**Hand-over after the customer visit: flying hoverbike toy**

The customer imports toys and supplies a large store chain. The chain reopens the price every spring, so work and bought parts must leave room for savings. They want a toy quadcopter shaped like a hoverbike with a rider figure, sold with a hand-held radio controller. It is a cheap gift: cost matters more than refinement. Volume is 50,000 sets a year.

**Craft**
- About 250 mm long, as the box will say. With rider, at most 110 mm wide and 120 mm high, to fit the carton insert.
- It must look like a long, narrow, see-through bike, not a cross with four arms.
- Six minutes of flight on one 3.7 V rechargeable cell, the type their transport papers cover.
- Recharged within three hours by the USB micro-B lead that they pack themselves.
- Holds its height hands-off. Rotors stop by themselves when blocked or when the signal is lost.
- Flown in living rooms and still gardens. It will hit furniture at walking pace and should fly on.

**Controller**
- At most 125 x 90 x 55 mm, game-pad feel, both thumbs steering, plus ten further commands (trims, take-off, stop and so on).
- Runs on shop-bought AAA cells (IEC LR03). Reach 30 m.

**Both**
- 170 g for craft, controller and the controller's cells together.
- EN 71-1 and EN IEC 62115. Battery compartments open only with a tool, and the fastener stays with its cover.

**Our means:** moulding, pad printing, welding, gluing and assembly in house. Regular suppliers cover circuit boards, turned parts, die castings, springs, stampings, foam, motors, cells, switches and screws.

The designer's answer:

## What the carton and the scale demand

The craft may be 110 mm wide but 250 mm long, so roll control is the hard axis. I plan for a flying mass of 84 g, a weight of 0.82 N. The load cases are hover for six minutes, full throttle, a knock on the outer rails (estimated at 24 N), a flat landing, and a child lifting the craft by its rider.

## Four rotors in a bike's width

| Question | Chosen | Alternative | Why it loses |
|---|---|---|---|
| Rotor layout | Two overlapping pairs on two levels, 55 mm propellers | All four in one plane | 110 mm less 5 a side and 2 between leaves 49 mm each. Even without the overlap's loss, the same lift then needs about 34,000 rpm instead of 29,000, nearer the motor's free 46,000, where torque runs out |
| | | Two coaxial pairs | No lever across, so no roll |
| Drive | Propeller on the motor shaft | Geared motor | A gear pair and a bearing more at each of four rotors |
| Frame | One skeleton between two cages | Motors held by the cages | Each cage would carry half the motors, and nothing could be tested before closing |
| Controller supply | Three AAA | Two AAA | 3.0 V when fresh leaves nothing for a 3.0 V regulator |

The rotors stand 123 mm apart lengthwise, 25 across and 28 in height. Left motors are upright, right ones inverted. From a motor's blade plane to the end of its cap is 3 + 21.6 = 24.6 mm. The 28 mm therefore leaves 3.4 mm to the neighbour's blade plane, and about 2 mm to the pitched blades. The roll lever is 12.5 mm against 61.5 in pitch, a fifth.

## Lift from a bare motor shaft

The motor is a bought coreless one, 8.5 x 20 mm, running in its own two bushes.

| Rotor axis | Needs (estimates) | Motor gives |
|---|---|---|
| Hover, about 24,000 rpm | 1.2 mN m | 1.1 continuous |
| Full throttle, 29,000 rpm | 1.8 mN m | 2.5 at the 3.3 A limit |

Full throttle is put at 4 x 0.39 = 1.56 N. Overlap and the wash on ribs take about a fifth, which leaves 1.25 N, or 1.5 times the weight, before the voltage drops in cell and wiring.

Diagonal rotors turn the same way. Hubs are bored through and take a shaft from either side, so two propeller mouldings serve four places. One dimple on hub and strut marks clockwise, two anticlockwise.

## A skeleton with two motors up and two down

Four pods, their struts and the board's tray are one PA6 moulding. Nylon melts only near 220 °C, but whether the ribs still grip a hot motor is to be tested. The mould parts at the middle level, and each bore is a pin of the half that it opens to. Three crush ribs, 8.4 mm across near the mouth and tighter further in, grip each can. Thrust pushes the inverted motors toward their lead ends, so snap caps back up the ribs.

A front strut is 48 mm long from the motor's axis to its collar, 2.4 wide and 5 to 6.6 deep. Full thrust bends it by 0.39 x 48 = 19 N mm, which gives under 3 MPa even at the shallowest grooved section. Falls, not flight, must set its depth; their stress at the groove is still to be worked out.

The cages are PP, which bends and recovers. Walls are 0.8 mm at the waist, about 1 on the ribs and thicker in the upright rails. The upper cage's outer rails stand over 9 mm outside the blade tips in front and over 5 at the rear, so a flat wall meets them first.

## A rider who stays on

His halves slide in from both sides under a small bridge on the seat and are glued to each other. His fists close round grips moulded with the saddle. Lifting him loads the bridge and the grips; no glue joins him to the saddle. The craft's 0.82 N bends the bridge, 4 x 1.6 mm over a span of 5, by under 1 MPa; a child's hard tug remains to be tested.

## Current, boards and leads

Four motors at 3.3 A draw 13.2 A. A 650 mAh, 25C cell gives 16 A, and its plug is rated 15 A. Six minutes at an estimated 5.2 A takes 0.52 Ah, 80 per cent of the charge.

The cell lies in the belly under a foam pad, 3.5 mm thick and squeezed to 2.5. The flight board sits above it, with a barometer under open-celled foam for height hold. Each motor has a shunt, and a main switch opens on a stall, lost signal or charging. Motor leads run in grooves along the struts, between nibs 0.7 mm apart that pinch the 0.8 mm wire, to keyed plugs.

The controller carries two stick modules, four rocker keys over eight switches, and two shoulder keys: ten commands. Both radios have a 31 mm wire aerial, a quarter wave at 2.4 GHz. The leads from the AAA contacts are long enough for the case to lie open.

## How each piece is made

At 50,000 sets a year every plastic piece repays an injection mould. Most tall walls along the draw get draft.

| Piece | Material | Process and what it asks |
|---|---|---|
| Lower cage | PP | Moulded; windows face the draw, so no slides |
| Upper cage | PP | Moulded; two slides for the side windows |
| Saddle with grips | PP | Moulded; parted along its edge and the grips' axis |
| Chassis, motor caps | PA6 | Moulded |
| Propellers, two hands | PP | Moulded |
| Rider's halves and arms | ABS | Moulded, glued |
| Cell door, hatch | ABS | Moulded; steps in the parting free the tongues |
| Controller shells, keys, sliders, stick caps | ABS | Moulded; the stick cap needs two jaws |
| Light guide | PC | Moulded, clear |
| Two circuit boards | FR4 | Etched, soldered |
| Cell contacts | Steel DC01, nickelled | Stamped |
| Contact springs | Spring steel, nickelled | Wound |
| Pad, barometer foam and ring | Foam | Die cut |

Motors, cell, plugs, switches, stick modules, screws and inserts are catalogue types, which leaves room to change suppliers at the yearly price talks.

## Closing it, and opening it again

1. Push motors and caps into the chassis and press on the propellers.
2. Screw on the flight board and plug in the motors. The drive can now be tested in the open.
3. Screw the saddle to the upper cage and glue the rider together round its bridge.
4. Set chassis and upper cage on the lower cage. Spigots 1 to 1.2 mm long locate them; four long and two short screws from below close the craft.
5. Plug in the cell, put it in and screw on its door.
6. Build the controller's upper half, join it to the lower half with four screws, and put in the cells.

Each battery cover has two tongues and one captive M2 screw in a brass insert. A new motor means taking out the cell and undoing six screws. The rider cannot be taken off whole.

## Check against the brief

| Target | Verdict |
|---|---|
| About 250 mm long | Met: about 250 |
| 110 wide, 120 high | Met: 99 and 106 |
| Controller 125 x 90 x 55 | Met: 111 x 80 x 48 with a stick fully tilted |
| 170 g | Missed: 84 + 78 + 34.5 = about 196 g |
| Six minutes | To be tested: 6.0 estimated on 80 per cent of the charge, before bars and stronger rails are added; they and an aged cell eat into the reserve |
| One 3.7 V cell | Met in number and voltage; the buyer must confirm that his transport papers cover this lithium polymer type |
| See-through bike, not a cross | Met in layout: the rotors lie between two open cages; the looks are for the buyer to judge with the bars in place |
| Charge within 3 h | To be tested: 0.65 Ah at 0.3 A is 2.2 h, about 2.5 with the slow end |
| Height hold, self-stopping rotors, 30 m reach | To be tested |
| Both thumbs steering, ten further commands | Met: two sticks, ten key switches |
| AAA supply | Met: three LR03 |
| Tool-opened covers, fastener retained | Met on both: one screw each, its 2 mm thread caught behind a 1.65 mm lip |
| Flies on after knocks | Missed on estimate: free rails yield at about 10 N, against 24 N |
| EN 71-1, EN IEC 62115 | Missed: fingers reach the blades through the open sides, top and floor. The rest of both standards is to be tested once the blades are barred |
| Low price | Not costed: parts, moulds and work must be priced before release, with the room for yearly savings |

These points stay open too:
- The motors hover slightly above their continuous torque, and six minutes is long enough to heat them through. The craft must get lighter or the motor stronger.
- Lift falls to an estimated 1.2 times the weight on a half-empty cell. Whether that is enough to climb and roll has to be worked out.
- A flat fall of 10 cm uses nearly all the lower blades' clearance. In a higher one they touch the ribs and the motors must cut out. The blades need more room there, or the floor stiffer ribs.
Thicker rails would bear more, but the set is already 26 g too heavy. I accept neither miss, nor blades that a child can reach. The model that follows still lacks the changes named above and these three, and all of them hold up its release:

1. Bar every opening to the blades, top and floor too, so closely that no child's finger reaches them. The spacing has to be worked out, and so have lift, motor torque and flight time with the added weight and the air that the bars hold back.
2. Strengthen the free rails until they bear the knock, at some cost in weight. Its force has to be worked out again, as a stiffer rail is hit harder.
3. Thin the controller's 2.1 mm shells as far as a drop test allows, and ask the buyer whether he can take what then remains above 170 g.

design.py (build123d, millimetres) builds the pieces and their assembly, and ends with product, the parts list, where each made piece names the folder of its shop programs. Its other words: bodies: what moves as one, the first standing still; joins: how the copies of a body hold; joints: a tree, each at 0 in the pose drawn; stops: copies that meet at the end of a range; followers: pushed along until they touch; cables: drawn only; order: each copy with the way it comes from, and how far; show: about six seconds of the product at work; beside: lies by the product; yearly: how many are made in a year; spec: the ratings, loads, sizes and flows of such a product; drives: what moves each axis; balances: it walks, flies, swims or balances. Part 1 of 3:

FILE: design.py
import functools
import math

from build123d import *


# ---------------------------------------------------------------- sizes of the craft: x from nose to tail, -y the rider's left
DRAFT = 1  # on bosses and ribs
WALL = 1  # of the cages' ribs
WAIST_WALL, UPPER_RAIL, LOWER_RAIL = 0.8, 1.4, 2.1  # the wall is thinner at the waist, and thicker where the outer rails stand upright
WAIST, BLEND = (-18, 38), 18  # it changes over this length
SEAM = 0.25  # between saddle and cage
CRUSH = 0.1  # how far a crush rib stands into what it grips

# Hulls are rows of (x, half width, crown, fullness, pinch); fullness 2 is an ellipse.
UPPER_BASE = 26
UPPER_PINCH = (46, 60)  # between these heights a section narrows by its pinch
UPPER_ROWS = [(-126, 6, 33, 2.5, 0), (-121, 11.5, 44, 2.6, 0), (-111, 21.5, 55, 2.4, 0), (-101, 31, 64, 2.1, 0), (-82, 44.5, 75, 2, 0), (-58, 55, 79, 2, 0), (-46, 56, 78, 2, 0.02), (-36, 52, 76.7, 2.2, 0.2),
              (-28, 44, 76.6, 2.4, 0.32), (-20, 35, 76, 2.4, 0.3), (-11, 26.5, 75, 2.4, 0.2), (10, 25, 73, 2.2, 0.1), (31, 26, 73, 2.1, 0), (41, 34.5, 73, 2.1, 0.08), (49, 44.2, 72.5, 2, 0.09), (58, 50.7, 72.5, 2, 0.03),
              (71, 52.1, 72, 2, 0), (87, 44.3, 68, 2, 0), (100, 34.5, 58, 2, 0), (112, 22, 48.5, 2.1, 0), (121, 11.5, 42.5, 2.4, 0), (126, 6, 33, 2.5, 0)]
LOWER_BASE = 42
LOWER_ROWS = [(-126.5, 6, 35.5, 2.3), (-120, 14, 27, 2.3), (-111, 24.5, 21, 2.1), (-101, 35, 15, 2), (-82, 48.8, 5, 2), (-58, 55.4, -2.5, 2), (-45, 55.3, -3, 2), (-32, 49, -1, 2), (-21, 39, 8, 2), (-11, 31, 19.5, 2.3),
              (9, 30, 20.5, 2.3), (29, 30.5, 19.5, 2.3), (37, 35, 9, 2.1), (47, 45.7, -1.2, 2.1), (58, 52, -4.2, 2.15), (70, 53.8, -1.8, 2.25), (87, 47.6, 5, 2.35), (100, 35.6, 13.2, 2.15), (111, 23.5, 21, 2.1), (120, 13, 27, 2.3), (126.5, 6, 35.5, 2.3)]
SADDLE_BASE = 34
SADDLE_WALL = 0.75
SADDLE_PINCH = (40, 53)
SADDLE_ROWS = [(-40, 20, 74, 2.4, 0.25), (-35, 25, 81, 2.5, 0.25), (-28, 29, 84, 2.6, 0.25), (-21, 30, 82.5, 2.6, 0.25), (-14, 28, 74, 2.5, 0.26), (-8.5, 26.6, 65.8, 2.4, 0.42), (-3.2, 26, 63, 2.4, 0.5), (17, 26, 63, 2.4, 0.5),
               (24, 26, 66, 2.4, 0.38), (30, 26, 72, 2.4, 0.14), (37, 27.5, 74.5, 2.3, 0.04), (44, 32, 74.5, 2.1, 0.03), (52, 39, 72.5, 2, 0.06)]

# Outlines are corners (u, v); a third number keeps the rounding within that distance of the corner.
DECK_Z = 38  # top of the sills, on which the saddle stands
SILL_Z = 36.8  # their underside, where the cages meet
SILL_EDGE = [(-19, 32.7), (-9, 31.2), (9, 30.4), (27, 30.8), (39.5, 31)]
SILL_INNER = [(35.8, 27), (32.8, 25.2), (32.5, 19.3), (-12.5, 19.3), (-12.8, 25.8), (-15, 27.6)]
BEAD = (1.2, 0.6)  # along the edge of each sill
UPPER_RIM = [(-135, 35), (-103, 34.9), (-85, 39.2), (-74, 43.5), (-54, 49), (-30, 49.2), (-18.5, 37.3, 3),
             (39.5, 37.3, 3), (52, 45.6), (73, 47.5), (88, 41.8), (95, 37.6), (110, 34), (135, 34.6)]
LOWER_RIM = [(-135, 33), (-118, 33), (-98, 30), (-82, 25.6), (-61, 19.6), (-43, 17.4), (-33, 19.8), (-22, 24.5), (-14, SILL_Z, 2),
             (34, SILL_Z, 2), (42, 19.5), (56, 14.4), (74, 16.4), (88, 24.1), (99, 29.2), (119, 33), (135, 33)]
COWL_Z = 77  # lower edge of the cowl, and axis of the handlebar
SADDLE_EDGE = [(-50, COWL_Z), (-23.5, COWL_Z, 1), (-22, 60), (-13.5, DECK_Z, 2), (33.5, DECK_Z, 2), (36, 56), (44, 68), (52, 78)]
SIDE_WINDOWS = [  # x, z
    [(-120.5, 39, 4), (-109, 48), (-91, 57), (-77, 61.5, 6), (-86, 42, 6), (-105.5, 37.5)],
    [(-81.5, 44, 5), (-73, 63, 7), (-57, 68), (-37, 69.5), (-27, 58), (-18.5, 43.5, 4), (-32, 51.8), (-52, 52), (-65, 49.3)],
    [(37, 39.3, 2), (39.5, 54), (51.5, 66), (67, 65), (85, 59.5, 7), (91.5, 43.5, 5), (75, 49.7), (61, 49.3), (51, 47.8)],
    [(89.5, 57, 4), (108, 45.5), (121, 38.5, 4), (110, 36.3), (95.5, 41.5, 4)]]
TOP_WINDOWS = [  # x, y, one half
    [(-119.5, 4), (-110, 15), (-86, 28), (-62, 32), (-43, 26.5), (-37.5, 18), (-33.5, 11)],
    [(50.5, 8), (68, 26.5), (90, 26), (111, 12), (119.5, 3)]]
FLOOR_WINDOWS = [  # x, y, one half
    [(-117, 7), (-84, 21), (-63, 28.5), (-48.5, 22.5), (-33, 11.3), (-21, 10), (-14, 10, 4)],
    [(32.5, 12, 4), (42, 12.3), (49.5, 15.5), (61, 24.5), (77.5, 25), (87.5, 22), (99.5, 15), (117, 3)]]
LOWER_WINDOWS = [  # x, y, on each side
    [(-120, 7.5, 3), (-113.5, 15.7), (-96.5, 32), (-81.5, 40.9, 5), (-76.5, 25.7, 4), (-108, 13.3)],
    [(-78.5, 40, 2), (-64, 29.5, 2), (-75, 27.3, 2)],
    [(-77.5, 41.5, 5), (-64, 44.3), (-42.5, 42.7), (-35, 40.2, 4), (-26.5, 26.7, 4), (-39.5, 25.7), (-62, 30)],
    [(-32.5, 39.5, 2), (-27, 36), (-19.5, 29.5, 2), (-25, 27.5, 2)],
    [(-47, 24.3, 2), (-28, 23.8), (-19, 26, 3), (-16, 13.5, 3), (-27.5, 12.3), (-38, 17.7)],
    [(119.5, 6, 3), (113.6, 14.5), (96, 33, 3), (89.3, 23.7, 3), (109.5, 10.5)],
    [(93.5, 34.3, 2), (89.5, 36.8, 2), (75.5, 27.5, 2), (87, 24.2, 2)],
    [(88, 38.5, 4), (73, 42.2), (58, 39.7), (51.5, 35.8, 3), (47.3, 27.2, 3), (68, 27)],
    [(49, 34.2, 2), (39, 28.5, 2), (45, 27.2, 2)],
    [(57.5, 24.8, 2), (44, 25.2), (36.5, 25.5, 3), (34.5, 14.7, 3), (45, 14.7), (53, 20.8)]]
DOTS, DOT_D = [(x, s * y) for x, y in ((-72.8, 32.4), (48.7, 20.7)) for s in (-1, 1)], 1.2  # small holes where the upper ribs meet
STARS = [(-28.5, 180), (41.3, 0)]  # x and heading of the windows in cowl and hump
STAR_R = (6.3, 3.3)
HUMP_RIB = (45.3, 71.3)  # x and z: the hump's free edge is solid behind and above this
VENTS = [[(33, 12.5, 1), (41.5, 10, 1), (42.5, 14.5, 1), (34.5, 17, 1)], [(-21.5, 10, 1), (-17.5, 7.5, 1), (-15, 10.5, 1), (-19.5, 15.5, 1)]]  # x, y, on each side
CREASES = [(1, [(21, 20), (22.8, 34), (24.5, 47), (26.5, 58), (28.3, 69), (29.7, 79)]),  # edges of the backrest and of the cowl's rear face: the way that each runs out,
           (-1, [(-6.8, 20), (-7.3, 30), (-7.8, 42), (-8.3, 54), (-8.8, 66), (-9.5, 77)])]  # and its points by x and by the angle above the level CREASE_Z
CREASE_Z, CREASE_H, CREASE_W = 44, 0.45, (0.9, 3.5)  # the last: its steep side and its gentle one
SILL_RIB = (4, 15), (23.8, 24.7), 1.6  # x, y and height: the saddle's skirts are put down outside these
GRIP_X, GRIP_D, GRIP_Y = -26.5, 2.6, (12.6, 21.5)
FIST_Y, FIST = 16.8, (4.7, 4.2)  # the fingers round the grip: across and wide

# Self-tapping screws 1.4 in bosses
SCREW_D, PILOT, CLEAR, HEAD_ROOM, BOSS_D = 1.4, 1.1, 1.8, 3, 3.2
TUBE_D, CAGE_SEAT = 4.8, 1.4  # a boss that takes a screw's head, and its floor at the waist
CAGE_SCREWS = [(x, y) for x in (-9.5, 28.5) for y in (-22.5, 22.5)]
SADDLE_SCREWS = [(x, y) for x in (-2, 21) for y in (-21.3, 21.3)]
TIP_SCREWS = [(-121.8, 0), (121.8, 0)]
TIP_Z, TIP_FIN = 33.5, (0.8, 9)  # top of the lower posts of nose and tail, and the fin across each
SPIGOT, SPIGOT_PLAY, SPIGOT_LEAD = 1.2, 0.4, 0.3  # bosses go this deep into the next piece, which locates it before a screw is in

# Both battery covers have a captive M2 screw in a brass insert
COVER_THREAD, COVER_NECK, COVER_HEAD = (2, 3), (1.4, 4.5), (4, 1.6)  # across and long
COVER_LIP, COVER_POCKET = (1.65, 1), 2.4  # the thread is turned through the lip once; undone, it lies in the pocket behind it
INSERT, INSERT_CORE, INSERT_TEETH = (3, 3), 2.6, 24
INSERT_HOLE, INSERT_BOSS = (2.6, 4.2), 5.6  # the knurl melts 0.2 a side into its hole, and the melt fills its waist

# Cell bay in the belly
BAY_X, BAY_HALF, BAY_Z, BAY_TOP = (-11.2, 29.8), 11.7, 16, 25.5
BELLY_Z = 20.9  # where the belly meets the bay's walls, which have draft from there both ways
BAY_SILL = (2.6, 4.6, 4)  # long, high, and from the middle: each of the door's tongues lies on one
DOOR_T, DOOR_GAP, DOOR_RIM = 1, 0.2, 1.1  # the door is a tray, as deep as its screw's neck is long
TONGUES, TONGUE_W, TONGUE_LAP, TONGUE_PLAY = (-7.5, 7.5), 4.5, 1.2, 0.2
DOOR_SCREW, DOOR_EAR = (33.2, 0), 5.2
CELL, CELL_PLAY = (32, 20, 13), 0.4  # pouch cell 132030 with its protection board
CELL_X = 6.9
PAD, PAD_CORNER = (24, 8, 3.5), 1.5  # foam over the cell, squeezed to 2.5
POWER_AT, CHARGE_AT = (10, 17.3), (10, -17.3)  # slide switch and charging socket under the flight board
WELLS = [(POWER_AT, (19, 8.8), 25.4), (CHARGE_AT, (12, 8.8), 28.3)]  # in the belly, for a fingertip and for the plug's grip: middle, size and roof

# Drives
MID_Z = 33  # half way between the two levels of propellers
ROTOR_X, ROTOR_Y, ROTOR_RISE = (-56, 67), 12.5, 14
MOTOR_D, MOTOR_L, SHAFT_D, SHAFT_L = 8.5, 20, 1, 5  # coreless motor 8.5 x 20
HUB_D, HUB_H, HUB_GRIP = 5, 4, 0.8  # the bore goes through and has three flats, which the shaft presses back from the last size
BLADE_Z = SHAFT_L - HUB_H / 2  # from the motor's face to the plane of the blades: the hub is pressed flush with the shaft's end
FACE_Z = ROTOR_RISE - BLADE_Z  # from the middle level to the motor's face
BLADE_SECTION = [(0, 0), (0.06, 0.68), (0.2, 0.95), (0.5, 1), (0.8, 0.85), (0.92, 0.52), (1, 0)]  # share of the chord behind the leading edge, and of the thickness over the edge's
BLADE_EDGE, CAMBER = 0.3, 0.06
BLADE_ROWS = [(1.5, 4.2, 24, 1.6), (4.6, 5.6, 26, 1.25), (10, 7.8, 22, 0.9), (17.5, 7.6, 16, 0.85), (24, 6, 11, 0.85), (27.5, 4.4, 9, 0.8)]  # radius, chord, pitch angle, thickness
MARKS, MARK_D, MARK_DEPTH = {1: 1, -1: 2}, 0.8, 0.3  # dimples on top of a hub and under its strut: one for clockwise, two for anticlockwise
ROTORS = {  # x, side (-1 left, upright; 1 right, inverted), hand (1 clockwise from above), heading of the blades
    "front left": (ROTOR_X[0], -1, 1, 13), "front right": (ROTOR_X[0], 1, -1, 28), "rear right": (ROTOR_X[1], 1, 1, 80), "rear left": (ROTOR_X[1], -1, -1, 95)}
POD_D, POD_BORE, POD_LIP, POD_DEPTH, POD_DRAFT = MOTOR_D + 2.2, MOTOR_D + 0.15, 0.7, 16.5, 1.1  # three crush ribs in the bore grip the can
LATCH_TURN = 48  # the cap's latches stand between web and strut; the barbs hold square, so the cap comes off only when a fingernail lifts them
BARB, LATCH_PLAY = (0.6, 1.2, 1.6), 0.25  # out, wide, long
CAP_FLOOR, CAP_GAP, LATCH_W, LATCH_SLOT, LATCH_T = 0.7, 0.9, 3.6, 1.6, 0.85
STRUT_W, STRUT_H, ROOT_H = 2.4, 5, 6.6  # wide; high at the pod and at the tray
GROOVE, PINCH = (1, 1.7), 0.7  # for two leads, one on the other, and the gap between the nibs that hold them
WEB_T, WEB_H, WEB_RIB_Y = 1.2, 10, 3.6
SHIELD = [(0.3, 0.9, -4), (1.9, 0.95, -2), (2, 1, 0), (1.9, 0.95, 2), (0.3, 0.9, 4)]  # the boss on each web's outer face: half width, height and level
FRAME_T, FRAME_W, FRAME_RIB, COLLAR_D = 1, 2.4, 1, 5.2
RAIL_Y, RAIL_W = 23.5, 1.4  # the rails carry the struts' bending from collar to collar

# Flight board
BOARD_X, BOARD_SIZE, BOARD_Z = 10, (42, 39, 0.8), 35
BOARD_TOP = BOARD_Z + BOARD_SIZE[2]
BOARD_HOLES = [(x, y) for x in (-14.5, 14.5) for y in (-16.6, 16.6)]
BOARD_PINS, BOARD_PIN_D, PIN_PLAY = [(-10.8, -17.8), (10.8, 17.8)], 1.2, 0.1
MOTOR_SOCKETS = {"front left": (-18.3, -10), "front right": (-18.3, 10), "rear right": (18.3, 10), "rear left": (18.3, -10)}
MOTOR_PLUG, MOTOR_PITCH, MOTOR_PIN, PLUG_PROUD = (4, 5.8, 6.8), 2, 0.6, 1.5  # AMP CT, two poles
CELL_SOCKET = (16.4, 0)  # under the board, behind the cell
CELL_PLUG, CELL_PITCH, CELL_PIN, CELL_PROUD = (3.8, 6, 6), 2.5, 1.1, 5  # A30, with a grip for two fingers
MOTOR_WIRE, CELL_WIRE = 0.8, 1.3  # 28 and 22 AWG
SLIDE_H, SLIDE_LEVER, SLIDE_TRAVEL = 3.5, (2, 1.5, 5), 2  # slide switch
USB, USB_MOUTH = (7.5, 2.5, 5.5), (6.9, 1.85, 3.5)  # USB micro-B, upright
USB_PINS, USB_LEGS = [(0.65 * k, 0.5 - k % 2) for k in range(-2, 3)], [(-3.6, 0), (3.6, 0)]
BAROMETER_AT, BAROMETER = (-14.5, 0), (2, 2.5, 0.95)
FOAM, FOAM_RING, FOAM_CORNER = (9.5, 2), (3.5, 1.5), 1.5  # side and thickness of the cover; hole and thickness of the ring that keeps it off the chip
AERIAL_AT = (-9, 16.5)

# Rider
RIDER_WALL, RIDER_FLOOR = 0.96, 1.1
SEAT_Z = 63
BRIDGE_X, BRIDGE_W, BRIDGE_LEG, BRIDGE_T = (5, 10), 4, 1.2, 1.6  # on the seat: his halves are glued together under it
PEG_D, GLUE_GAP = 2, 0.2
SEAT_LINE = [(-40, SEAT_Z + 0.5), (5.5, SEAT_Z, 2), (9, 60), (12.3, 54), (14.5, 49.5), (20, 46), (30, 40)]  # y, z: where he meets the saddle
RIDER_ROWS = [  # from the sole to the neck: z, front, back, how far out, where the section starts, fullness
    (44.8, 4, 11, 19.5, 14, 2.2), (46, 1.8, 13, 22.3, 13.5, 2.4), (48, 1.2, 14, 23.4, 12.5, 2.5), (50.3, 3.5, 13.8, 22.3, 11.5, 2.3), (52.8, 4.6, 12.8, 20.8, 10, 2.3), (55.5, 1.8, 11.8, 20.3, 8, 2.3),
    (58.3, -2.3, 11.3, 19.9, 5.5, 2.4), (61.3, -4.3, 13.5, 19.3, 2, 2.5), (64.3, -3.7, 19, 18.3, -1, 2.4), (67.5, -1.5, 21.7, 17, -1, 2.2), (70.8, -0.3, 21.7, 14.6, -1, 2.1), (74, -1.2, 19.8, 11.6, -1, 2.2),
    (78, -3.8, 16.5, 10.4, -1, 2.3), (82, -6.3, 12.8, 10.2, -1, 2.4), (86, -7.6, 9, 9.5, -1, 2.4), (89, -8.3, 5.3, 7.2, -1, 2.2), (91.5, -8.6, 2.6, 5.4, -1, 2), (94, -8.8, 1.2, 4.8, -1, 2)]
HEAD_AT, HEAD_R = (-4.2, 96.6), 8.9
VISOR, VISOR_DEPTH = [(-16, 96.8), (-3.5, 96.9, 1), (-3.2, 94.2, 1.5), (-8, 91.8), (-16, 91.2)], 0.5
BROW = [(-16, 98.9), (-2.5, 98.5, 1), (-2.5, 97.2, 1), (-16, 97.1)]
CREST = [(-9.5, 102.5), (-5, 106.2), (0.3, 105.9, 2), (3.6, 100), (0, 100.5)]
CHIN = [(-16, 90.9), (-8, 91.4), (-2.5, 93.8, 1), (-1.5, 92, 1), (-7, 89.2), (-16, 89)]
RELIEF = 0.35  # how far the parts of his suit stand out
SUIT = [[(-12, 88.6), (9, 90.2), (9, 91.4), (-12, 89.8)], [(-5, 71.6), (25, 73.4), (25, 75.2), (-5, 73.4)],  # collar and belt,
        [(-2, 53.2), (16, 55.6), (16, 56.8), (-2, 54.4)]]  # and the cuff of a boot: x, z
KNEE = [(-2.8, 64.8), (3.5, 64.5), (4.5, 59), (0.3, 57.8), (-2.8, 60.5)]  # its pad
CUFF_X, CUFF_W = -20, 1.2  # of a glove
EAR_AT, EAR_D = (-0.9, 95.6), 4.4
SHOULDER, SHOULDER_Y, SHOULDER_D = (0.5, 84.3), 10.3, 4.4
RIDER_PINS, PIN_D, PIN_H = [(-4.2, 99), (9.5, 75)], 1.4, 2
ARM_ROWS = [  # x, y, z, half width, half height
    (-30.3, 16.8, 77.9, 0.8, 0.8), (-29.3, 16.8, 78.6, 2.1, 2), (-26.5, 16.8, 79.6, 2.6, 2.3), (-23, 17, 79.6, 2.3, 2.3), (-20.5, 17.2, 78.8, 1.9, 2), (-17.8, 17.2, 78.1, 2.2, 2.6), (-15.3, 17.1, 77.7, 1.9, 2.3),
    (-12, 16.4, 77.7, 2.1, 2.9), (-8, 14.8, 78.9, 2.2, 3.8), (-4, 12.5, 81.7, 2.4, 4.9), (0, 11, 84, 2.9, 4.4), (3, 10.6, 84.5, 2.4, 3.3), (4.5, 10.6, 84.5, 1.1, 1.3)]

# ---------------------------------------------------------------- sizes of the controller: x to the right, y away from the pilot
PAD_AT, PAD_TURN = (18, -120.7, 0), -48
SHELL_WALL, SHELL_SEAM, SHELL_TOP = 2.1, 18, 32
SHELL_ROWS = [  # one half, from the arch round to the back: seam; upper corner with its height; edge of the panel; edge of the flat back
    ((0, -30.5), (0, -28, 32), (0, -15.3), (0, -20.5)),
    ((10, -30.9), (10, -28, 32), (8, -15.3), (11, -20.7)),
    ((18.5, -34), (19.5, -30.5, 31.8), (15.5, -15.3), (22.5, -23)),
    ((23.3, -42.3), (27, -39, 31), (21.5, -15.3), (28.5, -30.5)),
    ((28.8, -51.3), (32, -49, 29.5), (26, -15.3), (33.5, -37)),
    ((38, -56), (38.5, -54.5, 28), (30, -15.2), (38.5, -39.5)),
    ((47.5, -52.8), (46.5, -51.3, 28), (33.5, -14.4), (42, -38)),
    ((53.5, -43), (51.5, -42, 28.5), (37, -12.7), (44.3, -33)),
    ((55.5, -29), (53, -28.5, 29.3), (40.5, -9.6), (45.3, -24)),
    ((54.5, -14), (52.2, -13.5, 30), (43.7, -4.3), (44.5, -14)),
    ((51.7, 1), (49.7, 1, 30.6), (44.7, 3), (42, -1)),
    ((46.5, 13.5), (45, 12.6, 31), (41.3, 11.8), (38, 9)),
    ((37, 21.5), (36.2, 20, 31.3), (34, 17.2), (31, 16)),
    ((25, 23.6), (25, 22, 31.5), (24, 18.3), (22, 17.5)),
    ((12.5, 23.8), (12.5, 22.2, 31.5), (12, 18.3), (11, 17.5)),
    ((0, 23.8), (0, 22.2, 31.5), (0, 18.3), (0, 17.5))]
PANEL, PANEL_Y, PANEL_Z = (88, 32), 1.5, 31.5
LIP, LIP_GAP = (1.18, 2.09, 1.1), 0.1  # from, to (inside the seam) and height
STICK_X, PIVOT_Z, STICK_TILT = 27.5, 27.3, 25
BEZEL = (26.6, 20.8, 18.6, 36)  # foot, top and opening across; height
DOME_R, DOME_T, STEM_D, THUMB_D, THUMB_Z = 12, 1, 8.4, 14.6, (16.6, 19.8)  # from the pivot
LEVER_D, LEVER_FLAT, LEVER_L = 4, 3, 12.5  # of the stick module
KEY_X, KEY_Y, KEY, KEY_TOP = (-32.2, -18.2, 18.2, 32.2), -21.5, (12.4, 2.8), 32.9
KEY_ARM, KEY_PIP, KEY_PIN, CLICK = 3.5, 0.4, 1.6, 0.25  # half the pitch of its two switches
KEY_PLAY = 0.25  # a key may lift this far off its switches, so that no tolerance presses them
TACT_W, TACT_H, TACT_TOP, TACT_BUTTON, TACT_LEGS = 6, 3.5, 7, 3.5, (4.5, 8)  # tactile switch 6 x 6 x 7
SIDE_PINS, SIDE_LEGS = [(-2.25, -2.9), (2.25, -2.9)], [(-3.5, -5.2), (3.5, -5.2)]  # terminals and frame legs of a shoulder key's switch, from the tip of its button
SLIDER, SLIDER_SLOT = (5.4, 4), (8.8, 4.5)
LAMP_Y, LAMP = 11, (3.2, 9)
SHOULDER_AT, SHOULDER_TURN, SHOULDER_KEY = (42.6, 17.6), 41, (14, 6.4)  # on the seam; turned outward from y
SHOULDER_BACK, FLANGE_RISE = -5.8, 2.6  # where the key's flange meets its switch
RADIO_Z, RADIO_T = 19.1, 1.2  # the controller's board
RADIO_TOP = RADIO_Z + RADIO_T
KEY_FOOT = RADIO_TOP + TACT_TOP + KEY_PIP
RADIO_EDGE = [(40.5, -27.2), (40.5, 10.5), (34.2, 16)]
RADIO_HOLES = [(s * x, y) for x, y in ((9.1, -22.5), (12, 12.5), (37.3, -13.2)) for s in (-1, 1)]
RADIO_PINS, RADIO_PIN_D = [(-33.9, -13.2), (33.9, -13.2)], 1.6
RADIO_SOCKET, RADIO_AERIAL = (29.2, 11.5), (-17.5, 13.5)  # the socket for the cells' leads is under the board
CASE_SCREWS = [(x * s, y) for x, y in ((45.3, -5), (39.5, -38)) for s in (-1, 1)]
CASE_SCREW_D, CASE_PILOT, CASE_CLEAR, CASE_HEAD_ROOM, CASE_BOSS = 2.2, 1.75, 2.7, 4.7, 4.4
CASE_SEAT = SHELL_SEAM - 1.5
SCREWS = {"Short screw": (SCREW_D, 5), "Cage screw": (SCREW_D, 12), "Board screw": (CASE_SCREW_D, 6.5), "Case screw": (CASE_SCREW_D, 8)}
AAA_D, AAA_L, AAA_PITCH, AAA_Y, AAA_Z = 10.3, 44.3, 11, -1.5, 7.1  # IEC LR03
CONTACT_T, CONTACT_W, CONTACT_Z, TAIL = 0.3, 9.8, (2.6, 12.4), (3.2, 5)
TAIL_HOLE = (1, 3.4)  # across, and how far up
SPRING_D, SPRING_WIRE, SPRING_L, SPRING_FREE = 5.5, 0.45, 4.6, 8
DIMPLE_D, DIMPLE_H = 3, 0.5  # it reaches the shortest pip of IEC LR03, 0.8, and centres a spring; a cell put in backwards stays 0.45 off it
CONTACT_X = (AAA_L + SPRING_L + DIMPLE_H) / 2  # inner face of the contacts
HATCH, HATCH_T, HATCH_SCREW, HATCH_EAR = (58.4, 35), 1.5, (31.4, AAA_Y), 7.2
HATCH_SEAT = 2  # the screw's head lies sunk in the hatch
HATCH_STEP, HATCH_TOP = HATCH_SEAT + 1.3, HATCH_SEAT + COVER_NECK[1]  # where its ear narrows, and where it meets the insert
HATCH_END, HATCH_TONGUE, HATCH_TONGUES = HATCH[0] / 2, 6, (-10, 10)
SOUND_HOLES = [(-37, y) for y in (-13, -10, -7)]


# ---------------------------------------------------------------- shapes that several pieces use
def rounded_edges(corners, closed):
    """Lines and curves that follow the corners and round each one off."""
    spots, edges, count = [Vector(*c[:2]) for c in corners], [], len(corners)
    curves = []
    for k in range(count) if closed else range(1, count - 1):
        reach = corners[k][2] if len(corners[k]) > 2 else math.inf
        ends = [spots[k] + (other - spots[k]).normalized() * min(reach, (other - spots[k]).length / 2) for other in (spots[k - 1], spots[(k + 1) % count])]
        curves.append((ends[0], spots[k], ends[1]))
    last = curves[-1][2] if closed else spots[0]
    for start, corner, end in curves:
        if (start - last).length > 1e-6:
            edges.append(Edge.make_line(last, start))
        edges.append(Edge.make_bezier(start, corner, end))
        last = end
    return edges if closed else edges + [Edge.make_line(last, spots[-1])]


def facing_up(edges):
    face = Face(Wire(edges))
    return face if face.normal_at().Z > 0 else -face


def window(corners):
    """A closed outline with rounded corners."""
    return facing_up(rounded_edges(corners, True))


def beyond(corners, v):
    """The area between a rounded line and the level v."""
    a, b = corners[0], corners[-1]
    back = [b[:2], (b[0], v), (a[0], v), a[:2]]
    return facing_up(rounded_edges(corners, False) + [Edge.make_line(p, q) for p, q in zip(back, back[1:])])


def flipped(corners):
    return [(c[0], -c[1], *c[2:]) for c in reversed(corners)]


def across(face, y0=-80, y1=80):
    """A side view (x, z) drawn out along y."""
    return Solid.extrude(Plane.XZ.offset(-y0) * face, (0, y1 - y0, 0))


def upright(face, z0, z1):
    """A plan view drawn out along z."""
    return Solid.extrude(Pos(0, 0, z0) * face, (0, 0, z1 - z0))


def eased(rows, count):
    """Rows at even steps, on curves that pass through the given ones and never overshoot them."""
    steps = [math.dist(a[:3], b[:3]) for a, b in zip(rows, rows[1:])]
    rates = [[(v - u) / h for u, v in zip(a, b)] for a, b, h in zip(rows, rows[1:], steps)]
    slopes = [rates[0], *([2 * p * q / (p + q) if p * q > 0 else 0 for p, q in zip(a, b)] for a, b in zip(rates, rates[1:])), rates[-1]]
    out = []
    for i in range(count):
        s, k = i * sum(steps) / (count - 1), 0
        while k < len(steps) - 1 and s > steps[k]:
            s, k = s - steps[k], k + 1
        t, h = s / steps[k], steps[k]
        out.append([(1 + 2 * t) * (1 - t) ** 2 * a + t * (1 - t) ** 2 * h * p + t * t * (3 - 2 * t) * b + t * t * (t - 1) * h * q for a, b, p, q in zip(rows[k], rows[k + 1], slopes[k], slopes[k + 1])])
    return out


def ramp(t):
    """From 0 to 1, without a corner."""
    t = min(max(t, 0), 1)
    return t * t * (3 - 2 * t)


def arch(base, count, waist, x, half, crown, fullness, pinch=0):
    """Points of a section that stands on z = base and leans in towards its crown."""
    points = []
    for k in range(count):
        c, s = math.cos(k * math.pi / (count - 1)), math.sin(k * math.pi / (count - 1))
        r = (abs(c) ** fullness + abs(s) ** fullness) ** (-1 / fullness)
        z = base + (crown - base) * r * s
        points.append(Vector(x, r * c * (half - 0.03 * abs(z - base)) * (1 - pinch * ramp((z - waist[0]) / (waist[1] - waist[0]))), z))
    return points


def cage_wall(x, steep, rail):
    """Thin at the waist, thicker on the ribs, and thickest where it stands upright, short of nose and tail."""
    out, tips = ramp(max(WAIST[0] - x, x - WAIST[1]) / BLEND), ramp((TIP_SCREWS[1][0] - abs(x)) / BLEND)
    return WAIST_WALL + out * (WALL - WAIST_WALL + (rail - WALL) * steep ** 2 * tips)


def inset(grid, depth, i, k, rail=0):
    """A point of a grid of sections, moved inward by depth; in a cage, depth is a share of its wall."""
    along = grid[min(i + 1, len(grid) - 1)][k] - grid[max(i - 1, 0)][k]
    round_about = grid[i][min(k + 1, len(grid[i]) - 1)] - grid[i][max(k - 1, 0)]
    normal = along.cross(round_about).normalized()
    flat = Vector(0, normal.Y, normal.Z)
    return grid[i][k] + flat * (depth * (cage_wall(grid[i][k].X, normal.Y, rail) if rail else 1) / flat.length ** 2)


def lofted(grid, split=False):
    """The solid through a grid of arches; split gives it a left and a right face."""
    wires = []
    for row in grid:
        middle = len(row) // 2
        if split:
            top = (row[middle + 1] - row[middle - 1]) / 2
            curves = [Edge.make_spline(row[:middle + 1], [row[1] - row[0], top], parameters=list(range(middle + 1)), scale=False),
                      Edge.make_spline(row[middle:], [top, row[-1] - row[-2]], parameters=list(range(middle + 1)), scale=False)]
        else:
            curves = [Edge.make_spline(row, parameters=list(range(len(row))))]
        wires.append(Wire([*curves, Edge.make_line(row[-1], row[0])]))
    return Solid.make_loft(wires)


def hull(rows, base, depth, waist=(0, 1), sections=48, count=29, split=True, rail=0):
    """A smooth body along x through the rows; with depth, the room inside it."""
    grid = [arch(base, count, waist, *row) for row in eased(rows, sections)]
    if depth:
        up = 1 if rows[0][2] > base else -1
        grid = [[inset(grid, depth * up, i, k, rail) for k in range(count)] for i in range(sections)]
        grid = [[Vector(p.X, p.Y, base - up / 2) if k in (0, count - 1) else p for k, p in enumerate(row)] for row in grid]
    return lofted(grid, split)


@functools.cache
def upper_hull(share=0):
    return hull(UPPER_ROWS, UPPER_BASE, share, UPPER_PINCH, rail=UPPER_RAIL)


@functools.cache
def lower_hull(share=0):
    return hull(LOWER_ROWS, LOWER_BASE, share, count=21, rail=LOWER_RAIL)


@functools.cache
def saddle_hull(wall=0):
    return hull(SADDLE_ROWS, SADDLE_BASE, wall, SADDLE_PINCH, 30, 41, False)


def pins(places, d, root, tip, draft=DRAFT):
    """Round bosses or holes along z, d across at their tip and wider toward their root."""
    length = abs(tip - root)
    plane = lambda x, y: Plane((x, y, root), z_dir=(0, 0, tip - root))
    if not draft:
        return [Solid.make_cylinder(d / 2, length, plane(x, y)) for x, y in places]
    return [Solid.make_cone(d / 2 + length * math.tan(math.radians(draft)), d / 2, length, plane(x, y)) for x, y in places]


def block(x, y, root, tip, draft=DRAFT):
    """A rib or pocket along z that spans x and y at its tip and is wider toward its root."""
    grow = abs(tip - root) * math.tan(math.radians(draft))
    (x0, x1), (y0, y1) = sorted(x), sorted(y)
    ends = [Wire.make_polygon([(x0 - g, y0 - g, z), (x1 + g, y0 - g, z), (x1 + g, y1 + g, z), (x0 - g, y1 + g, z)]) for g, z in ((grow, root), (0, tip))]
    return Solid.make_loft(ends, ruled=True)


def bulge(x, y, low, middle, high, draft=DRAFT):
    """A block that spans x and y at the level middle and has draft from there both ways."""
    (x0, x1), (y0, y1) = sorted(x), sorted(y)
    less = [(abs(z - middle) * math.tan(math.radians(draft)), z) for z in (low, middle, high)]
    return Solid.make_loft([Wire.make_polygon([(x0 + g, y0 + g, z), (x1 - g, y0 + g, z), (x1 - g, y1 - g, z), (x0 + g, y1 - g, z)]) for g, z in less], ruled=True)


def about(middle, size):
    return middle - size / 2, middle + size / 2


def crush_ribs(size, way, radius):
    """Middles of four round ribs on the sides of something of that size; they stand into it (way 1) or out of it (-1)."""
    x, y = (side / 2 + way * (radius - CRUSH) for side in size)
    return [(x, 0), (-x, 0), (0, y), (0, -y)]


def wider(span, by):
    return span[0] - by, span[1] + by


def sockets(places, floor, way):
    """The room for a boss that comes in from above (way 1) or below (-1), with its lead-in."""
    mouth = floor + way * SPIGOT
    return pins(places, BOSS_D + SPIGOT_PLAY, mouth, floor, 0) + pins(places, BOSS_D + SPIGOT_PLAY, mouth + way * SPIGOT_LEAD, mouth - way * SPIGOT_LEAD, 35)


def lead_ins(places, mouth):
    """For screws that come into their pilots from below."""
    return pins(places, PILOT - 0.1, mouth - 0.1, mouth + SPIGOT_LEAD, 45)


def dowels(places, d, root, tip):
    """Locating pins with a pointed end."""
    shoulder = tip + math.copysign(0.5, root - tip)
    return pins(places, d, root, shoulder, 0) + [Solid.make_cone(d / 2, d / 2 - 0.25, 0.5, Plane((x, y, shoulder), z_dir=(0, 0, tip - root))) for x, y in places]


def captive_hole(at, seat):
    """Through a cover's ear, upward from the seat of its screw's head."""
    return pins([at], COVER_LIP[0], seat - 1, seat + COVER_NECK[1], 0) + pins([at], COVER_POCKET, seat + COVER_NECK[1] + 1, seat + COVER_LIP[1])


def insert_hole(at, mouth):
    return pins([at], INSERT_HOLE[0], mouth - 1, mouth + INSERT_HOLE[1], 0.5)


LOW, HIGH = (Align.CENTER, Align.CENTER, Align.MIN), (Align.CENTER, Align.CENTER, Align.MAX)


# ---------------------------------------------------------------- the craft's body
def saddle_notch():
    return across(beyond([(x + math.copysign(SEAM, x), *rest) for x, *rest in SADDLE_EDGE], 100))


def make_upper_cage():
    posts = pins(TIP_SCREWS, BOSS_D, 50, TIP_Z - SPIGOT, 0.5)
    with BuildPart() as cage:
        add(upper_hull())
        add([upright(window(w + flipped(w)), DECK_Z + 1, 90) for w in TOP_WINDOWS], mode=Mode.SUBTRACT)
        add(across(beyond(UPPER_RIM, 0)).cut(*posts), mode=Mode.SUBTRACT)
        add(upper_hull(1).cut(*posts), mode=Mode.SUBTRACT)
        add(saddle_notch(), mode=Mode.SUBTRACT)
        with BuildSketch(Plane.XY.offset(SILL_Z)):  # sills
            with BuildLine():
                add(rounded_edges(SILL_EDGE, False))
                Polyline(SILL_EDGE[-1], *SILL_INNER, SILL_EDGE[0])
            make_face()
            mirror(about=Plane.XZ)
        extrude(amount=DECK_Z - SILL_Z, dir=(0, 0, 1))
        bead = [(x, y - 0.3) for x, y in SILL_EDGE[1:-1]]
        bead = [(SILL_EDGE[0][0] + 5, SILL_EDGE[0][1] - 1.3, 0.5), *bead, (SILL_EDGE[-1][0] - 4, SILL_EDGE[-1][1] - 0.6, 0.5)]
        bead += [(x, y - BEAD[0], *rest) for x, y, *rest in reversed(bead)]
        add([upright(window(c), DECK_Z - 0.5, DECK_Z + BEAD[1]) for c in (bead, flipped(bead))])
        add([block(SILL_RIB[0], [s * y for y in SILL_RIB[1]], DECK_Z - 0.3, DECK_Z + SILL_RIB[2], 2) for s in (-1, 1)])
        add(pins(CAGE_SCREWS, BOSS_D, SILL_Z + 0.3, MID_Z + ROOT_H / 2 - SPIGOT) + pins(CAGE_SCREWS, BOSS_D, DECK_Z - 0.3, DECK_Z + 2.6))
        add(pins(CAGE_SCREWS, PILOT, MID_Z, DECK_Z + 3, 0) + lead_ins(CAGE_SCREWS, MID_Z + ROOT_H / 2 - SPIGOT) + lead_ins(TIP_SCREWS, TIP_Z - SPIGOT), mode=Mode.SUBTRACT)
        add(pins(SADDLE_SCREWS, CLEAR, SILL_Z - 1, DECK_Z + 1, 0) + pins(DOTS, DOT_D, 58, 70, 0), mode=Mode.SUBTRACT)
        add(pins(TIP_SCREWS, PILOT - 0.05, TIP_Z - SPIGOT - 1, TIP_Z - SPIGOT + 5.6, 0.6), mode=Mode.SUBTRACT)
        add([across(window(w)) for w in SIDE_WINDOWS], mode=Mode.SUBTRACT)
    return cage.part


def door_ear(more, root, tip):
    """From the bay's rear wall round the door's screw, wider by more on each side."""
    return [block((BAY_X[1] - DOOR_RIM + 0.1 + more, DOOR_SCREW[0]), about(0, DOOR_EAR + 2 * more), root, tip, 0.5), *pins([DOOR_SCREW], DOOR_EAR + 2 * more, root, tip, 0.5)]


def cell_bay():
    """The walls round the flight cell, with the sills for its door's tongues and the hood over its ear."""
    door_top, ear_top = BAY_Z + DOOR_T, BAY_Z + COVER_NECK[1]
    with BuildPart() as bay:
        add(bulge(wider(BAY_X, WALL), about(0, 2 * (BAY_HALF + WALL)), BAY_Z, BELLY_Z, BAY_TOP, 0.6))
        add([block((BAY_X[0] - BAY_SILL[0], BAY_X[0] - WALL / 2), (s * BAY_SILL[2], s * (BAY_HALF + WALL / 2)), BAY_Z + BAY_SILL[1], BAY_Z, 0) for s in SIDES])
        add(door_ear(DOOR_GAP + WALL, BAY_Z - COVER_HEAD[1], ear_top + WALL) + pins([DOOR_SCREW], INSERT_BOSS, ear_top, BAY_TOP))
        add([block(BAY_X, about(0, 2 * BAY_HALF), root, door_top, 0.5) for root in (BAY_Z - 3, BAY_TOP + 1)], mode=Mode.SUBTRACT)
        add([block((BAY_X[0] - 0.5, CELL_X - CELL[0] / 2 - CELL_PLAY), about(y, WALL), door_top, BAY_TOP - 1, 0.5) for y in (-2.5, 2.5)])  # before the cell; the door lies on them
    return bay.part


def well(middle, size, roof, wall=0):
    """A recess in the belly; with wall, its outside."""
    return block(about(middle[0], size[0] + 2 * wall), about(middle[1], size[1] + 2 * wall), BAY_Z, roof + wall)


def make_lower_cage():
    seat, tip_seat = MID_Z - ROOT_H / 2, TIP_Z - SPIGOT
    fins = [block(about(x, TIP_FIN[0]), about(y, TIP_FIN[1]), BAY_Z, TIP_Z - 0.8, 0.6) for x, y in TIP_SCREWS]
    with BuildPart() as cage:
        add(lower_hull())
        add(across(beyond(LOWER_RIM, 60)), mode=Mode.SUBTRACT)
        add(lower_hull(1).cut(*pins(CAGE_SCREWS, TUBE_D, BAY_Z, seat), *pins(TIP_SCREWS, TUBE_D + 0.3, BAY_Z, TIP_Z - 0.8), *fins, *(well(*w, WAIST_WALL) for w in WELLS)), mode=Mode.SUBTRACT)
        add(block(wider(BAY_X, WALL / 2), about(0, 2 * BAY_HALF + WALL), BAY_Z - 3, BAY_TOP - 1, 0), mode=Mode.SUBTRACT)
        outlines = [w + flipped(w) for w in FLOOR_WINDOWS] + LOWER_WINDOWS + [flipped(w) for w in LOWER_WINDOWS]
        add([upright(window(w), -10, 40) for w in outlines], mode=Mode.SUBTRACT)
        add([cell_bay(), *pins(TIP_SCREWS, TUBE_D, TIP_Z - 0.6, TIP_Z - 4.5), *pins(TIP_SCREWS, TUBE_D + 0.2, TIP_Z - 1, TIP_Z, 0), *pins(CAGE_SCREWS, BOSS_D, seat - 0.3, seat + SPIGOT - 0.2)])
        tongues = [block((BAY_X[0] - TONGUE_LAP - 0.5, BAY_X[0] + 1), about(y, TONGUE_W + 0.6), BAY_TOP + 1, BAY_Z + DOOR_T, 0.5) for y in TONGUES]
        ear = door_ear(DOOR_GAP, BAY_Z - 5, BAY_Z + COVER_NECK[1]) + insert_hole(DOOR_SCREW, BAY_Z + COVER_NECK[1])
        heads = pins(TIP_SCREWS, HEAD_ROOM, TIP_Z - 9, tip_seat - WALL) + pins(CAGE_SCREWS, HEAD_ROOM, BAY_Z, seat - CAGE_SEAT)
        add([*tongues, *ear, *(well(*w) for w in WELLS), *heads, *sockets(TIP_SCREWS, tip_seat, 1), *pins(TIP_SCREWS + CAGE_SCREWS, CLEAR, seat - 3, TIP_Z + 1, 0)], mode=Mode.SUBTRACT)
        with BuildSketch(Plane.XY.offset(BAY_Z)):  # for the slider's knob and the charging plug
            with Locations(POWER_AT):
                SlotOverall(*SLIDER_SLOT)
            with Locations(CHARGE_AT):
                RectangleRounded(USB[0] + 0.5, USB[1] + 0.5, 0.5)
        extrude(amount=seat - BAY_Z, mode=Mode.SUBTRACT)
        Box(300, 120, 10, align=HIGH, mode=Mode.SUBTRACT)  # four flats to stand on
    return cage.part


def make_cell_door():
    (x0, x1), half, deep = wider(BAY_X, -DOOR_GAP), BAY_HALF - DOOR_GAP, COVER_NECK[1]
    low, high = DOOR_T + TONGUE_PLAY, 2 * DOOR_T + TONGUE_PLAY
    rim, stop, tip = half - 0.05, CELL_X + CELL[0] / 2 + CELL_PLAY, BAY_X[0] - TONGUE_LAP
    with BuildPart() as door:
        with BuildSketch():
            with Locations(((x0 + x1) / 2, 0)):
                Rectangle(x1 - x0, 2 * half)
        extrude(amount=DOOR_T)
        chamfer(door.edges().group_by(Axis.Z)[0].sort_by(Axis.X)[0], 0.5)
        add(block((x0 + 0.05, x1 - 0.05), about(0, 2 * rim), DOOR_T, deep, 0.5))
        add(block((x0 - 1, x1 - DOOR_RIM - 0.1), about(0, 2 * (rim - DOOR_RIM)), deep + 1, DOOR_T, 0.5), mode=Mode.SUBTRACT)  # leaves a rim at the sides and the rear
        add([block((stop, stop + DOOR_RIM), (s * 5, s * (rim - 0.3)), DOOR_T / 2, deep - 0.5, 0.5) for s in (-1, 1)])  # between the cell and its leads
        add([block((x1 - DOOR_RIM + 0.2, DOOR_SCREW[0]), about(0, DOOR_EAR - 2), 0, deep, 0.5), *pins([DOOR_SCREW], DOOR_EAR, 0, deep, 0.5)])  # ear
        add(captive_hole(DOOR_SCREW, 0), mode=Mode.SUBTRACT)
        for y in TONGUES:
            with BuildSketch(Plane.XZ.offset(-y)):
                Polygon((x0, DOOR_T / 2), (x0 + 1.1, DOOR_T / 2), (x0 + 1.1, high - 0.6), (x0 + 0.5, high), (tip, high), (tip, low), (x0, low), align=None)
            extrude(amount=TONGUE_W / 2, both=True)
        with Locations((x1 - 4, 0, 0)):  # thumb ribs
            with GridLocations(2, 1, 3, 1):
                Box(1, 9, 0.4, align=HIGH)
    return door.part


def star(x, heading):
    turns = [math.radians(heading + 36 * k) for k in range(10)]
    return [(x + STAR_R[k % 2] * math.cos(t), STAR_R[k % 2] * math.sin(t), 0.9 if k % 2 == 0 else 0.7) for k, t in enumerate(turns)]


def bridge_eye():
    """Under the seat's bridge, and through the seat for the core; its ridge presses on the rider's floor."""
    half, ridge = BRIDGE_W / 2 + 0.3, SEAT_Z + RIDER_FLOOR
    corners = [(-half - 0.2, SEAT_Z - 2), (half + 0.2, SEAT_Z - 2), (half, ridge + 0.3), (0, ridge), (-half, ridge + 0.3)]
    return Solid.extrude(Plane.YZ.offset(BRIDGE_X[0]) * Face(Wire.make_polygon(corners)), (BRIDGE_X[1] - BRIDGE_X[0], 0, 0))


def on_saddle(x, angle, out):
    """So far outside the saddle's right side, on a ray that rises at that angle."""
    ray = Axis((x, 0, CREASE_Z), (0, math.cos(math.radians(angle)), math.sin(math.radians(angle))))
    return max((point for point, _ in saddle_hull().find_intersection_points(ray)), key=ray.direction.dot) + ray.direction * out


def crease(way, points):
    """A ridge that is steep toward the seat, and runs out on its other side and at both ends."""
    sections = []
    for k, (x, angle) in enumerate(points):
        high = CREASE_H if 0 < k < len(points) - 1 else -0.2
        corners = (x - way * CREASE_W[0], -0.3), (x, high), (x + way * CREASE_W[1], -0.3), (x, -2.5)
        sections.append(Wire.make_polygon([on_saddle(u, angle, out) for u, out in corners]))
    return Solid.make_loft(sections)


def make_saddle():
    creases = [crease(*c) for c in CREASES]
    with BuildPart() as saddle:
        add(saddle_hull())
        add(creases + [c.mirror(Plane.XZ) for c in creases])
        add(saddle_hull(SADDLE_WALL).cut(*pins(SADDLE_SCREWS, BOSS_D, 52, DECK_Z - 1), block((HUMP_RIB[0], 60), about(0, 40), 80, HUMP_RIB[1])), mode=Mode.SUBTRACT)
        add(across(beyond(SADDLE_EDGE, 100)), mode=Mode.INTERSECT)
        add([upright(window(c), 55, 90) for w in VENTS for c in (w, flipped(w))], mode=Mode.SUBTRACT)
        add([upright(window(star(*s)), 55, 90) for s in STARS], mode=Mode.SUBTRACT)
        with BuildPart(mode=Mode.PRIVATE) as grip:
            with BuildSketch(Plane.XZ.offset(-GRIP_Y[0])):
                with Locations((GRIP_X, COWL_Z)):
                    Circle(GRIP_D / 2)
            extrude(amount=GRIP_Y[0] - GRIP_Y[1])
            chamfer(grip.edges().sort_by(Axis.Y)[-1], 0.3)
        add([grip.part, grip.part.mirror(Plane.XZ)])
        add(block(wider(BRIDGE_X, BRIDGE_LEG), about(0, BRIDGE_W), SEAT_Z - 0.5, SEAT_Z + RIDER_FLOOR + BRIDGE_T))
        add([bridge_eye(), *pins(SADDLE_SCREWS, PILOT, DECK_Z - 1, DECK_Z + 4.4, 0), *lead_ins(SADDLE_SCREWS, DECK_Z)], mode=Mode.SUBTRACT)
    return saddle.part


# ---------------------------------------------------------------- chassis and drives
def motor_place(name):
    """The motor's face, with its shaft along z and its cap's latches along x."""
    x, side, _, _ = ROTORS[name]
    inward = 1 if x < BOARD_X else -1
    turn = math.radians(LATCH_TURN)
    return Location(Plane((x, side * ROTOR_Y, MID_Z - side * FACE_Z), (inward * math.cos(turn), -side * math.sin(turn), 0), (0, 0, -side)))


def strut_ends(name):
    x, side, _, _ = ROTORS[name]
    return Vector(x, side * ROTOR_Y, MID_Z), Vector(min(CAGE_SCREWS, key=lambda p: abs(p[0] - x))[0], side * RAIL_Y, MID_Z)


def strut_top(share):
    """Above the middle level, at a share of the way from the pod to the tray."""
    return (STRUT_H + share * (ROOT_H - STRUT_H)) / 2

def strut(length, marks):
    """Along x from the pod's axis, deeper toward the tray, with the leads' groove on top and its propeller's marks below."""
    first, last = POD_D / 2 + 1.5, length - 7
    with BuildPart() as beam:
        for x, high in ((0, STRUT_H), (length, ROOT_H)):
            edge = STRUT_W / 2 - 0.05  # draft
            with BuildSketch(Plane.YZ.offset(x)):
                Polygon((STRUT_W / 2, 0), (edge, high / 2), (-edge, high / 2), (-STRUT_W / 2, 0), (-edge, -high / 2), (edge, -high / 2), align=None)
        loft(ruled=True)
        floor = [(x, strut_top(x / length) - GROOVE[1]) for x in (first, last - 5)]
        groove = across(Face(Wire.make_polygon([*floor, (last + 1, ROOT_H / 2 + 0.3), (first, ROOT_H / 2 + 0.3)])), *about(0, GROOVE[0]))
        add(groove.cut(*pins([(x, s * (PINCH / 2 + 0.4)) for x in (first + 10, last - 8) for s in (-1, 1)], 0.8, -ROOT_H, ROOT_H, 0)), mode=Mode.SUBTRACT)
        add(pins([(first + 2 * k, 0) for k in range(marks)], MARK_D, -ROOT_H, MARK_DEPTH - strut_top(first / length), 0), mode=Mode.SUBTRACT)
    return beam.part


def motor_bore():
    """The room in a pod, about the motor's face. Three pointed ribs are crushed by the can over their whole length."""
    crest, lean = MOTOR_D / 2 - CRUSH / 2, (POD_DEPTH - 1) * math.tan(math.radians(0.55))
    sections = [Wire.make_polygon([(r, -w, z), (r + 0.75, -w - 0.55, z), (r + 0.75, w + 0.55, z), (r, w, z)])
                for r, w, z in ((crest - lean, 0.2, 0), (crest, 0.05, 1 - POD_DEPTH), (crest + 0.3, 0.05, -POD_DEPTH))]  # with a lead-in at the mouth
    with BuildPart() as room:
        add(pins([(0, 0)], POD_BORE, -MOTOR_L, 0, POD_DRAFT))
        Cylinder(HUB_D / 2 + 0.5, 4)
        add([Solid.make_loft(sections, ruled=True).rotate(Axis.Z, turn) for turn in (30, 150, 270)], mode=Mode.SUBTRACT)
    return room.part


def pod():
    """The sleeve of one motor, about the motor's face."""
    top, low = POD_D / 2 - math.tan(math.radians(POD_DRAFT)) * (FACE_Z + POD_LIP), POD_D / 2 - 0.15
    with BuildPart() as sleeve:
        with BuildSketch(Plane.XZ):
            Polygon((0, -POD_DEPTH), (low, -POD_DEPTH), (POD_D / 2, -FACE_Z), (top, POD_LIP - 0.3), (top - 0.3, POD_LIP), (0, POD_LIP), align=None)
        revolve(axis=Axis.Z)
        with BuildSketch(Plane.XZ):  # barbs for the cap
            Polygon((POD_D / 2 - 0.4, -FACE_Z), (POD_D / 2 - 0.4, -FACE_Z - BARB[2] - 0.9), (POD_D / 2 + BARB[0], -FACE_Z - 0.3), (POD_D / 2 + BARB[0], -FACE_Z), align=None)
            mirror(about=Plane.YZ)
        extrude(amount=BARB[1] / 2, both=True)
        for turn in (60, 120, 240, 300):  # ribs
            add(block((POD_D / 2 - 0.6, POD_D / 2 + 0.3), about(0, 0.8), -FACE_Z, -1, 0.6).rotate(Axis.Z, turn))
    return sleeve.part


def on_board(places):
    return [(BOARD_X + x, y) for x, y in places]


def make_chassis():
    low, high = about(MID_Z, ROOT_H)
    x0, x1 = min(CAGE_SCREWS)[0], max(CAGE_SCREWS)[0]
    posts, front, middle = on_board(BOARD_HOLES), BOARD_X - BOARD_SIZE[0] / 2 + 0.2, CELL_X + PAD[0] / 2
    with BuildPart() as chassis:
        with BuildSketch(Plane.XY.offset(MID_Z - FRAME_T / 2)):  # tray: three bars, four corners and the plate over the cell
            with Locations(*[(x, 0) for x in (front, middle, 2 * BOARD_X - front)]):
                Rectangle(FRAME_W, 2 * RAIL_Y - 1)
            with Locations(*[(x + math.copysign(0.8, x - BOARD_X), math.copysign(RAIL_Y - 4.7, y)) for x, y in posts]):
                RectangleRounded(12.4, 9, 1)
            with Locations(((front + middle) / 2, 0)):
                Rectangle(middle - front, PAD[1])
        extrude(amount=FRAME_T)
        add([block(about(x, FRAME_RIB), about(0, 2 * RAIL_Y - 7), MID_Z, BOARD_Z - 0.5, 0) for x in (front, middle)] + [block((front, middle), about(0, FRAME_RIB), MID_Z, BOARD_Z - 0.5, 0)])  # ribs against the pad's push
        add([bulge((x0, x1), about(s * RAIL_Y, RAIL_W), low, MID_Z, high, 0.6) for s in (-1, 1)])  # rails
        add(pins(CAGE_SCREWS, COLLAR_D, MID_Z, high) + pins(CAGE_SCREWS, COLLAR_D, MID_Z, low))
        add(pins(posts, BOSS_D, MID_Z, BOARD_Z, 0) + pins(posts, BOSS_D, MID_Z, MID_Z - 2.4, 0) + dowels(on_board(BOARD_PINS), BOARD_PIN_D, MID_Z, BOARD_TOP + 0.6))
        for x in ROTOR_X:  # webs between the pods, with their ribs and a shield
            add(bulge(about(x, WEB_T), about(0, 2 * ROTOR_Y - MOTOR_D - 0.6), MID_Z - WEB_H / 2, MID_Z, MID_Z + WEB_H / 2))
            add([bulge(about(x, 3.6), about(s * WEB_RIB_Y, 0.9), MID_Z - WEB_H / 2 + 1, MID_Z, MID_Z + WEB_H / 2 - 1) for s in (-1, 1)])
            for half, proud, z in SHIELD:
                with BuildSketch(Plane.XY.offset(MID_Z + z)):
                    with Locations((x + math.copysign(WEB_T / 2 + proud, x) / 2, 0)):
                        Rectangle(WEB_T / 2 + proud, 2 * half)
            loft(ruled=True)
        for name, (_, _, hand, _) in ROTORS.items():
            start, end = strut_ends(name)
            add([motor_place(name) * pod(), Plane(start, end - start, (0, 0, 1)) * strut((end - start).length, MARKS[hand])])
            add(motor_place(name) * motor_bore(), mode=Mode.SUBTRACT)
        add(sockets(CAGE_SCREWS, high - SPIGOT, 1) + sockets(CAGE_SCREWS, low + SPIGOT, -1), mode=Mode.SUBTRACT)
        add(pins(CAGE_SCREWS, CLEAR, low - 1, high + 1, 0) + pins(posts, PILOT, low - 1, BOARD_Z + 1, 0), mode=Mode.SUBTRACT)
    return chassis.part


def latch_slots():
    return [block((s * (POD_D / 2 + 0.12), s * (POD_D / 2 + 2.1)), about(0, LATCH_SLOT), -MOTOR_L - 3, -FACE_Z + LATCH_PLAY, 0.6) for s in (-1, 1)]


def lead_way():
    """Out of the cap, to either side."""
    return block(about(0, 2 * MOTOR_WIRE + 0.3), (-POD_D, POD_D), -POD_DEPTH + 0.4, -MOTOR_L - CAP_GAP)


def make_motor_cap():
    """About the motor's face."""
    rim, floor = -POD_DEPTH - LATCH_PLAY, -MOTOR_L - CAP_GAP
    foot, bar = floor - CAP_FLOOR, -FACE_Z + LATCH_PLAY
    inner = POD_D / 2 + 0.1
    with BuildPart() as cap:
        with BuildSketch(Plane.XZ):
            Polygon((0, foot), (POD_D / 2 - 0.5, foot), (POD_D / 2 - 0.1, foot + 0.4), (POD_D / 2, rim), (0, rim), align=None)
        revolve(axis=Axis.Z)
        add([bulge((s * (inner - 1.2), s * (inner + LATCH_T)), about(0, LATCH_W), foot + 0.2, rim, bar + 1.2, 0.6) for s in (-1, 1)])  # latches
        add(block(about(0, 2 * inner), about(0, POD_D), bar + 2, rim, 0.6), mode=Mode.SUBTRACT)  # the pod's room between them
        with BuildSketch(Plane.XZ):
            Polygon((0, floor), (MOTOR_D / 2 - 0.7, floor), (MOTOR_D / 2 - 0.7, -MOTOR_L), (MOTOR_D / 2 + 0.05, -MOTOR_L), (MOTOR_D / 2 + 0.1, rim - 0.3), (MOTOR_D / 2 + 0.3, rim), (0, rim), align=None)
        revolve(axis=Axis.Z, mode=Mode.SUBTRACT)
        add([lead_way(), *latch_slots()], mode=Mode.SUBTRACT)
    return cap.part


def blade_point(radius, chord, angle, hand, share):
    """On a blade's cambered middle line, at a share of the chord behind the leading edge."""
    ahead, slant = chord * (0.5 - share), math.radians(angle)
    return Vector(radius, -hand * ahead * math.cos(slant), ahead * math.sin(slant) + 4 * CAMBER * chord * share * (1 - share))


def propeller(hand):
    """About the middle of its blades. It blows downward, and takes a shaft from either side."""
    sections, shares = [], [share for share, _ in BLADE_SECTION]
    for *row, thick in eased(BLADE_ROWS, 12):
        back, face = ([blade_point(*row, hand, share) + Vector(0, 0, s * (BLADE_EDGE + full * (thick - BLADE_EDGE)) / 2) for share, full in BLADE_SECTION] for s in (1, -1))
        sections.append(Wire([Edge.make_spline(back, parameters=shares), Edge.make_line(back[-1], face[-1]), Edge.make_spline(face, parameters=shares), Edge.make_line(face[0], back[0])]))
    blade, top = Solid.make_loft(sections), HUB_H / 2
    with BuildPart() as prop:
        Cylinder(HUB_D / 2, HUB_H)
        fillet(prop.edges().filter_by(GeomType.CIRCLE), 0.3)
        add([blade.rotate(Axis.Z, turn) for turn in (0, 180)])
        with BuildSketch():  # bore
            fillet(RegularPolygon(HUB_GRIP / 2, 3, major_radius=False).vertices(), 0.2)
        extrude(amount=top, both=True, mode=Mode.SUBTRACT)
        add([cone for s in (-1, 1) for cone in pins([(0, 0)], HUB_GRIP - 0.1, s * (top + 0.1), s * (top - 0.5), 35)], mode=Mode.SUBTRACT)  # lead-ins
        add(pins([(s * 0.3 * HUB_D, 0) for s in (1, -1)[:MARKS[hand]]], MARK_D, top + 1, top - MARK_DEPTH, 0), mode=Mode.SUBTRACT)
    return prop.part


def make_clockwise_propeller():
    return propeller(1)


def make_anticlockwise_propeller():
    return propeller(-1)


def make_motor_can():
    with BuildPart() as can:
        Cylinder(MOTOR_D / 2, MOTOR_L, align=HIGH)
        fillet(can.edges().group_by(Axis.Z)[-1], 0.4)
        Cylinder(1.5, 0.5, align=LOW)  # nose of the front bush
        with Locations((0, 0, -MOTOR_L)):
            Cylinder(MOTOR_D / 2 - 0.5, 0.8, mode=Mode.SUBTRACT)  # the brush plate lies inside the rim
        with Locations((0, 0, 0.5)):
            Cylinder(SHAFT_D / 2 + 0.03, MOTOR_L - 1.5, align=HIGH, mode=Mode.SUBTRACT)
    return can.part


def make_motor_shaft():
    with BuildPart() as shaft:
        with Locations((0, 0, SHAFT_L)):
            Cylinder(SHAFT_D / 2, SHAFT_L + MOTOR_L - 3, align=HIGH)
        chamfer(shaft.edges().group_by(Axis.Z)[-1], 0.1)
    return shaft.part
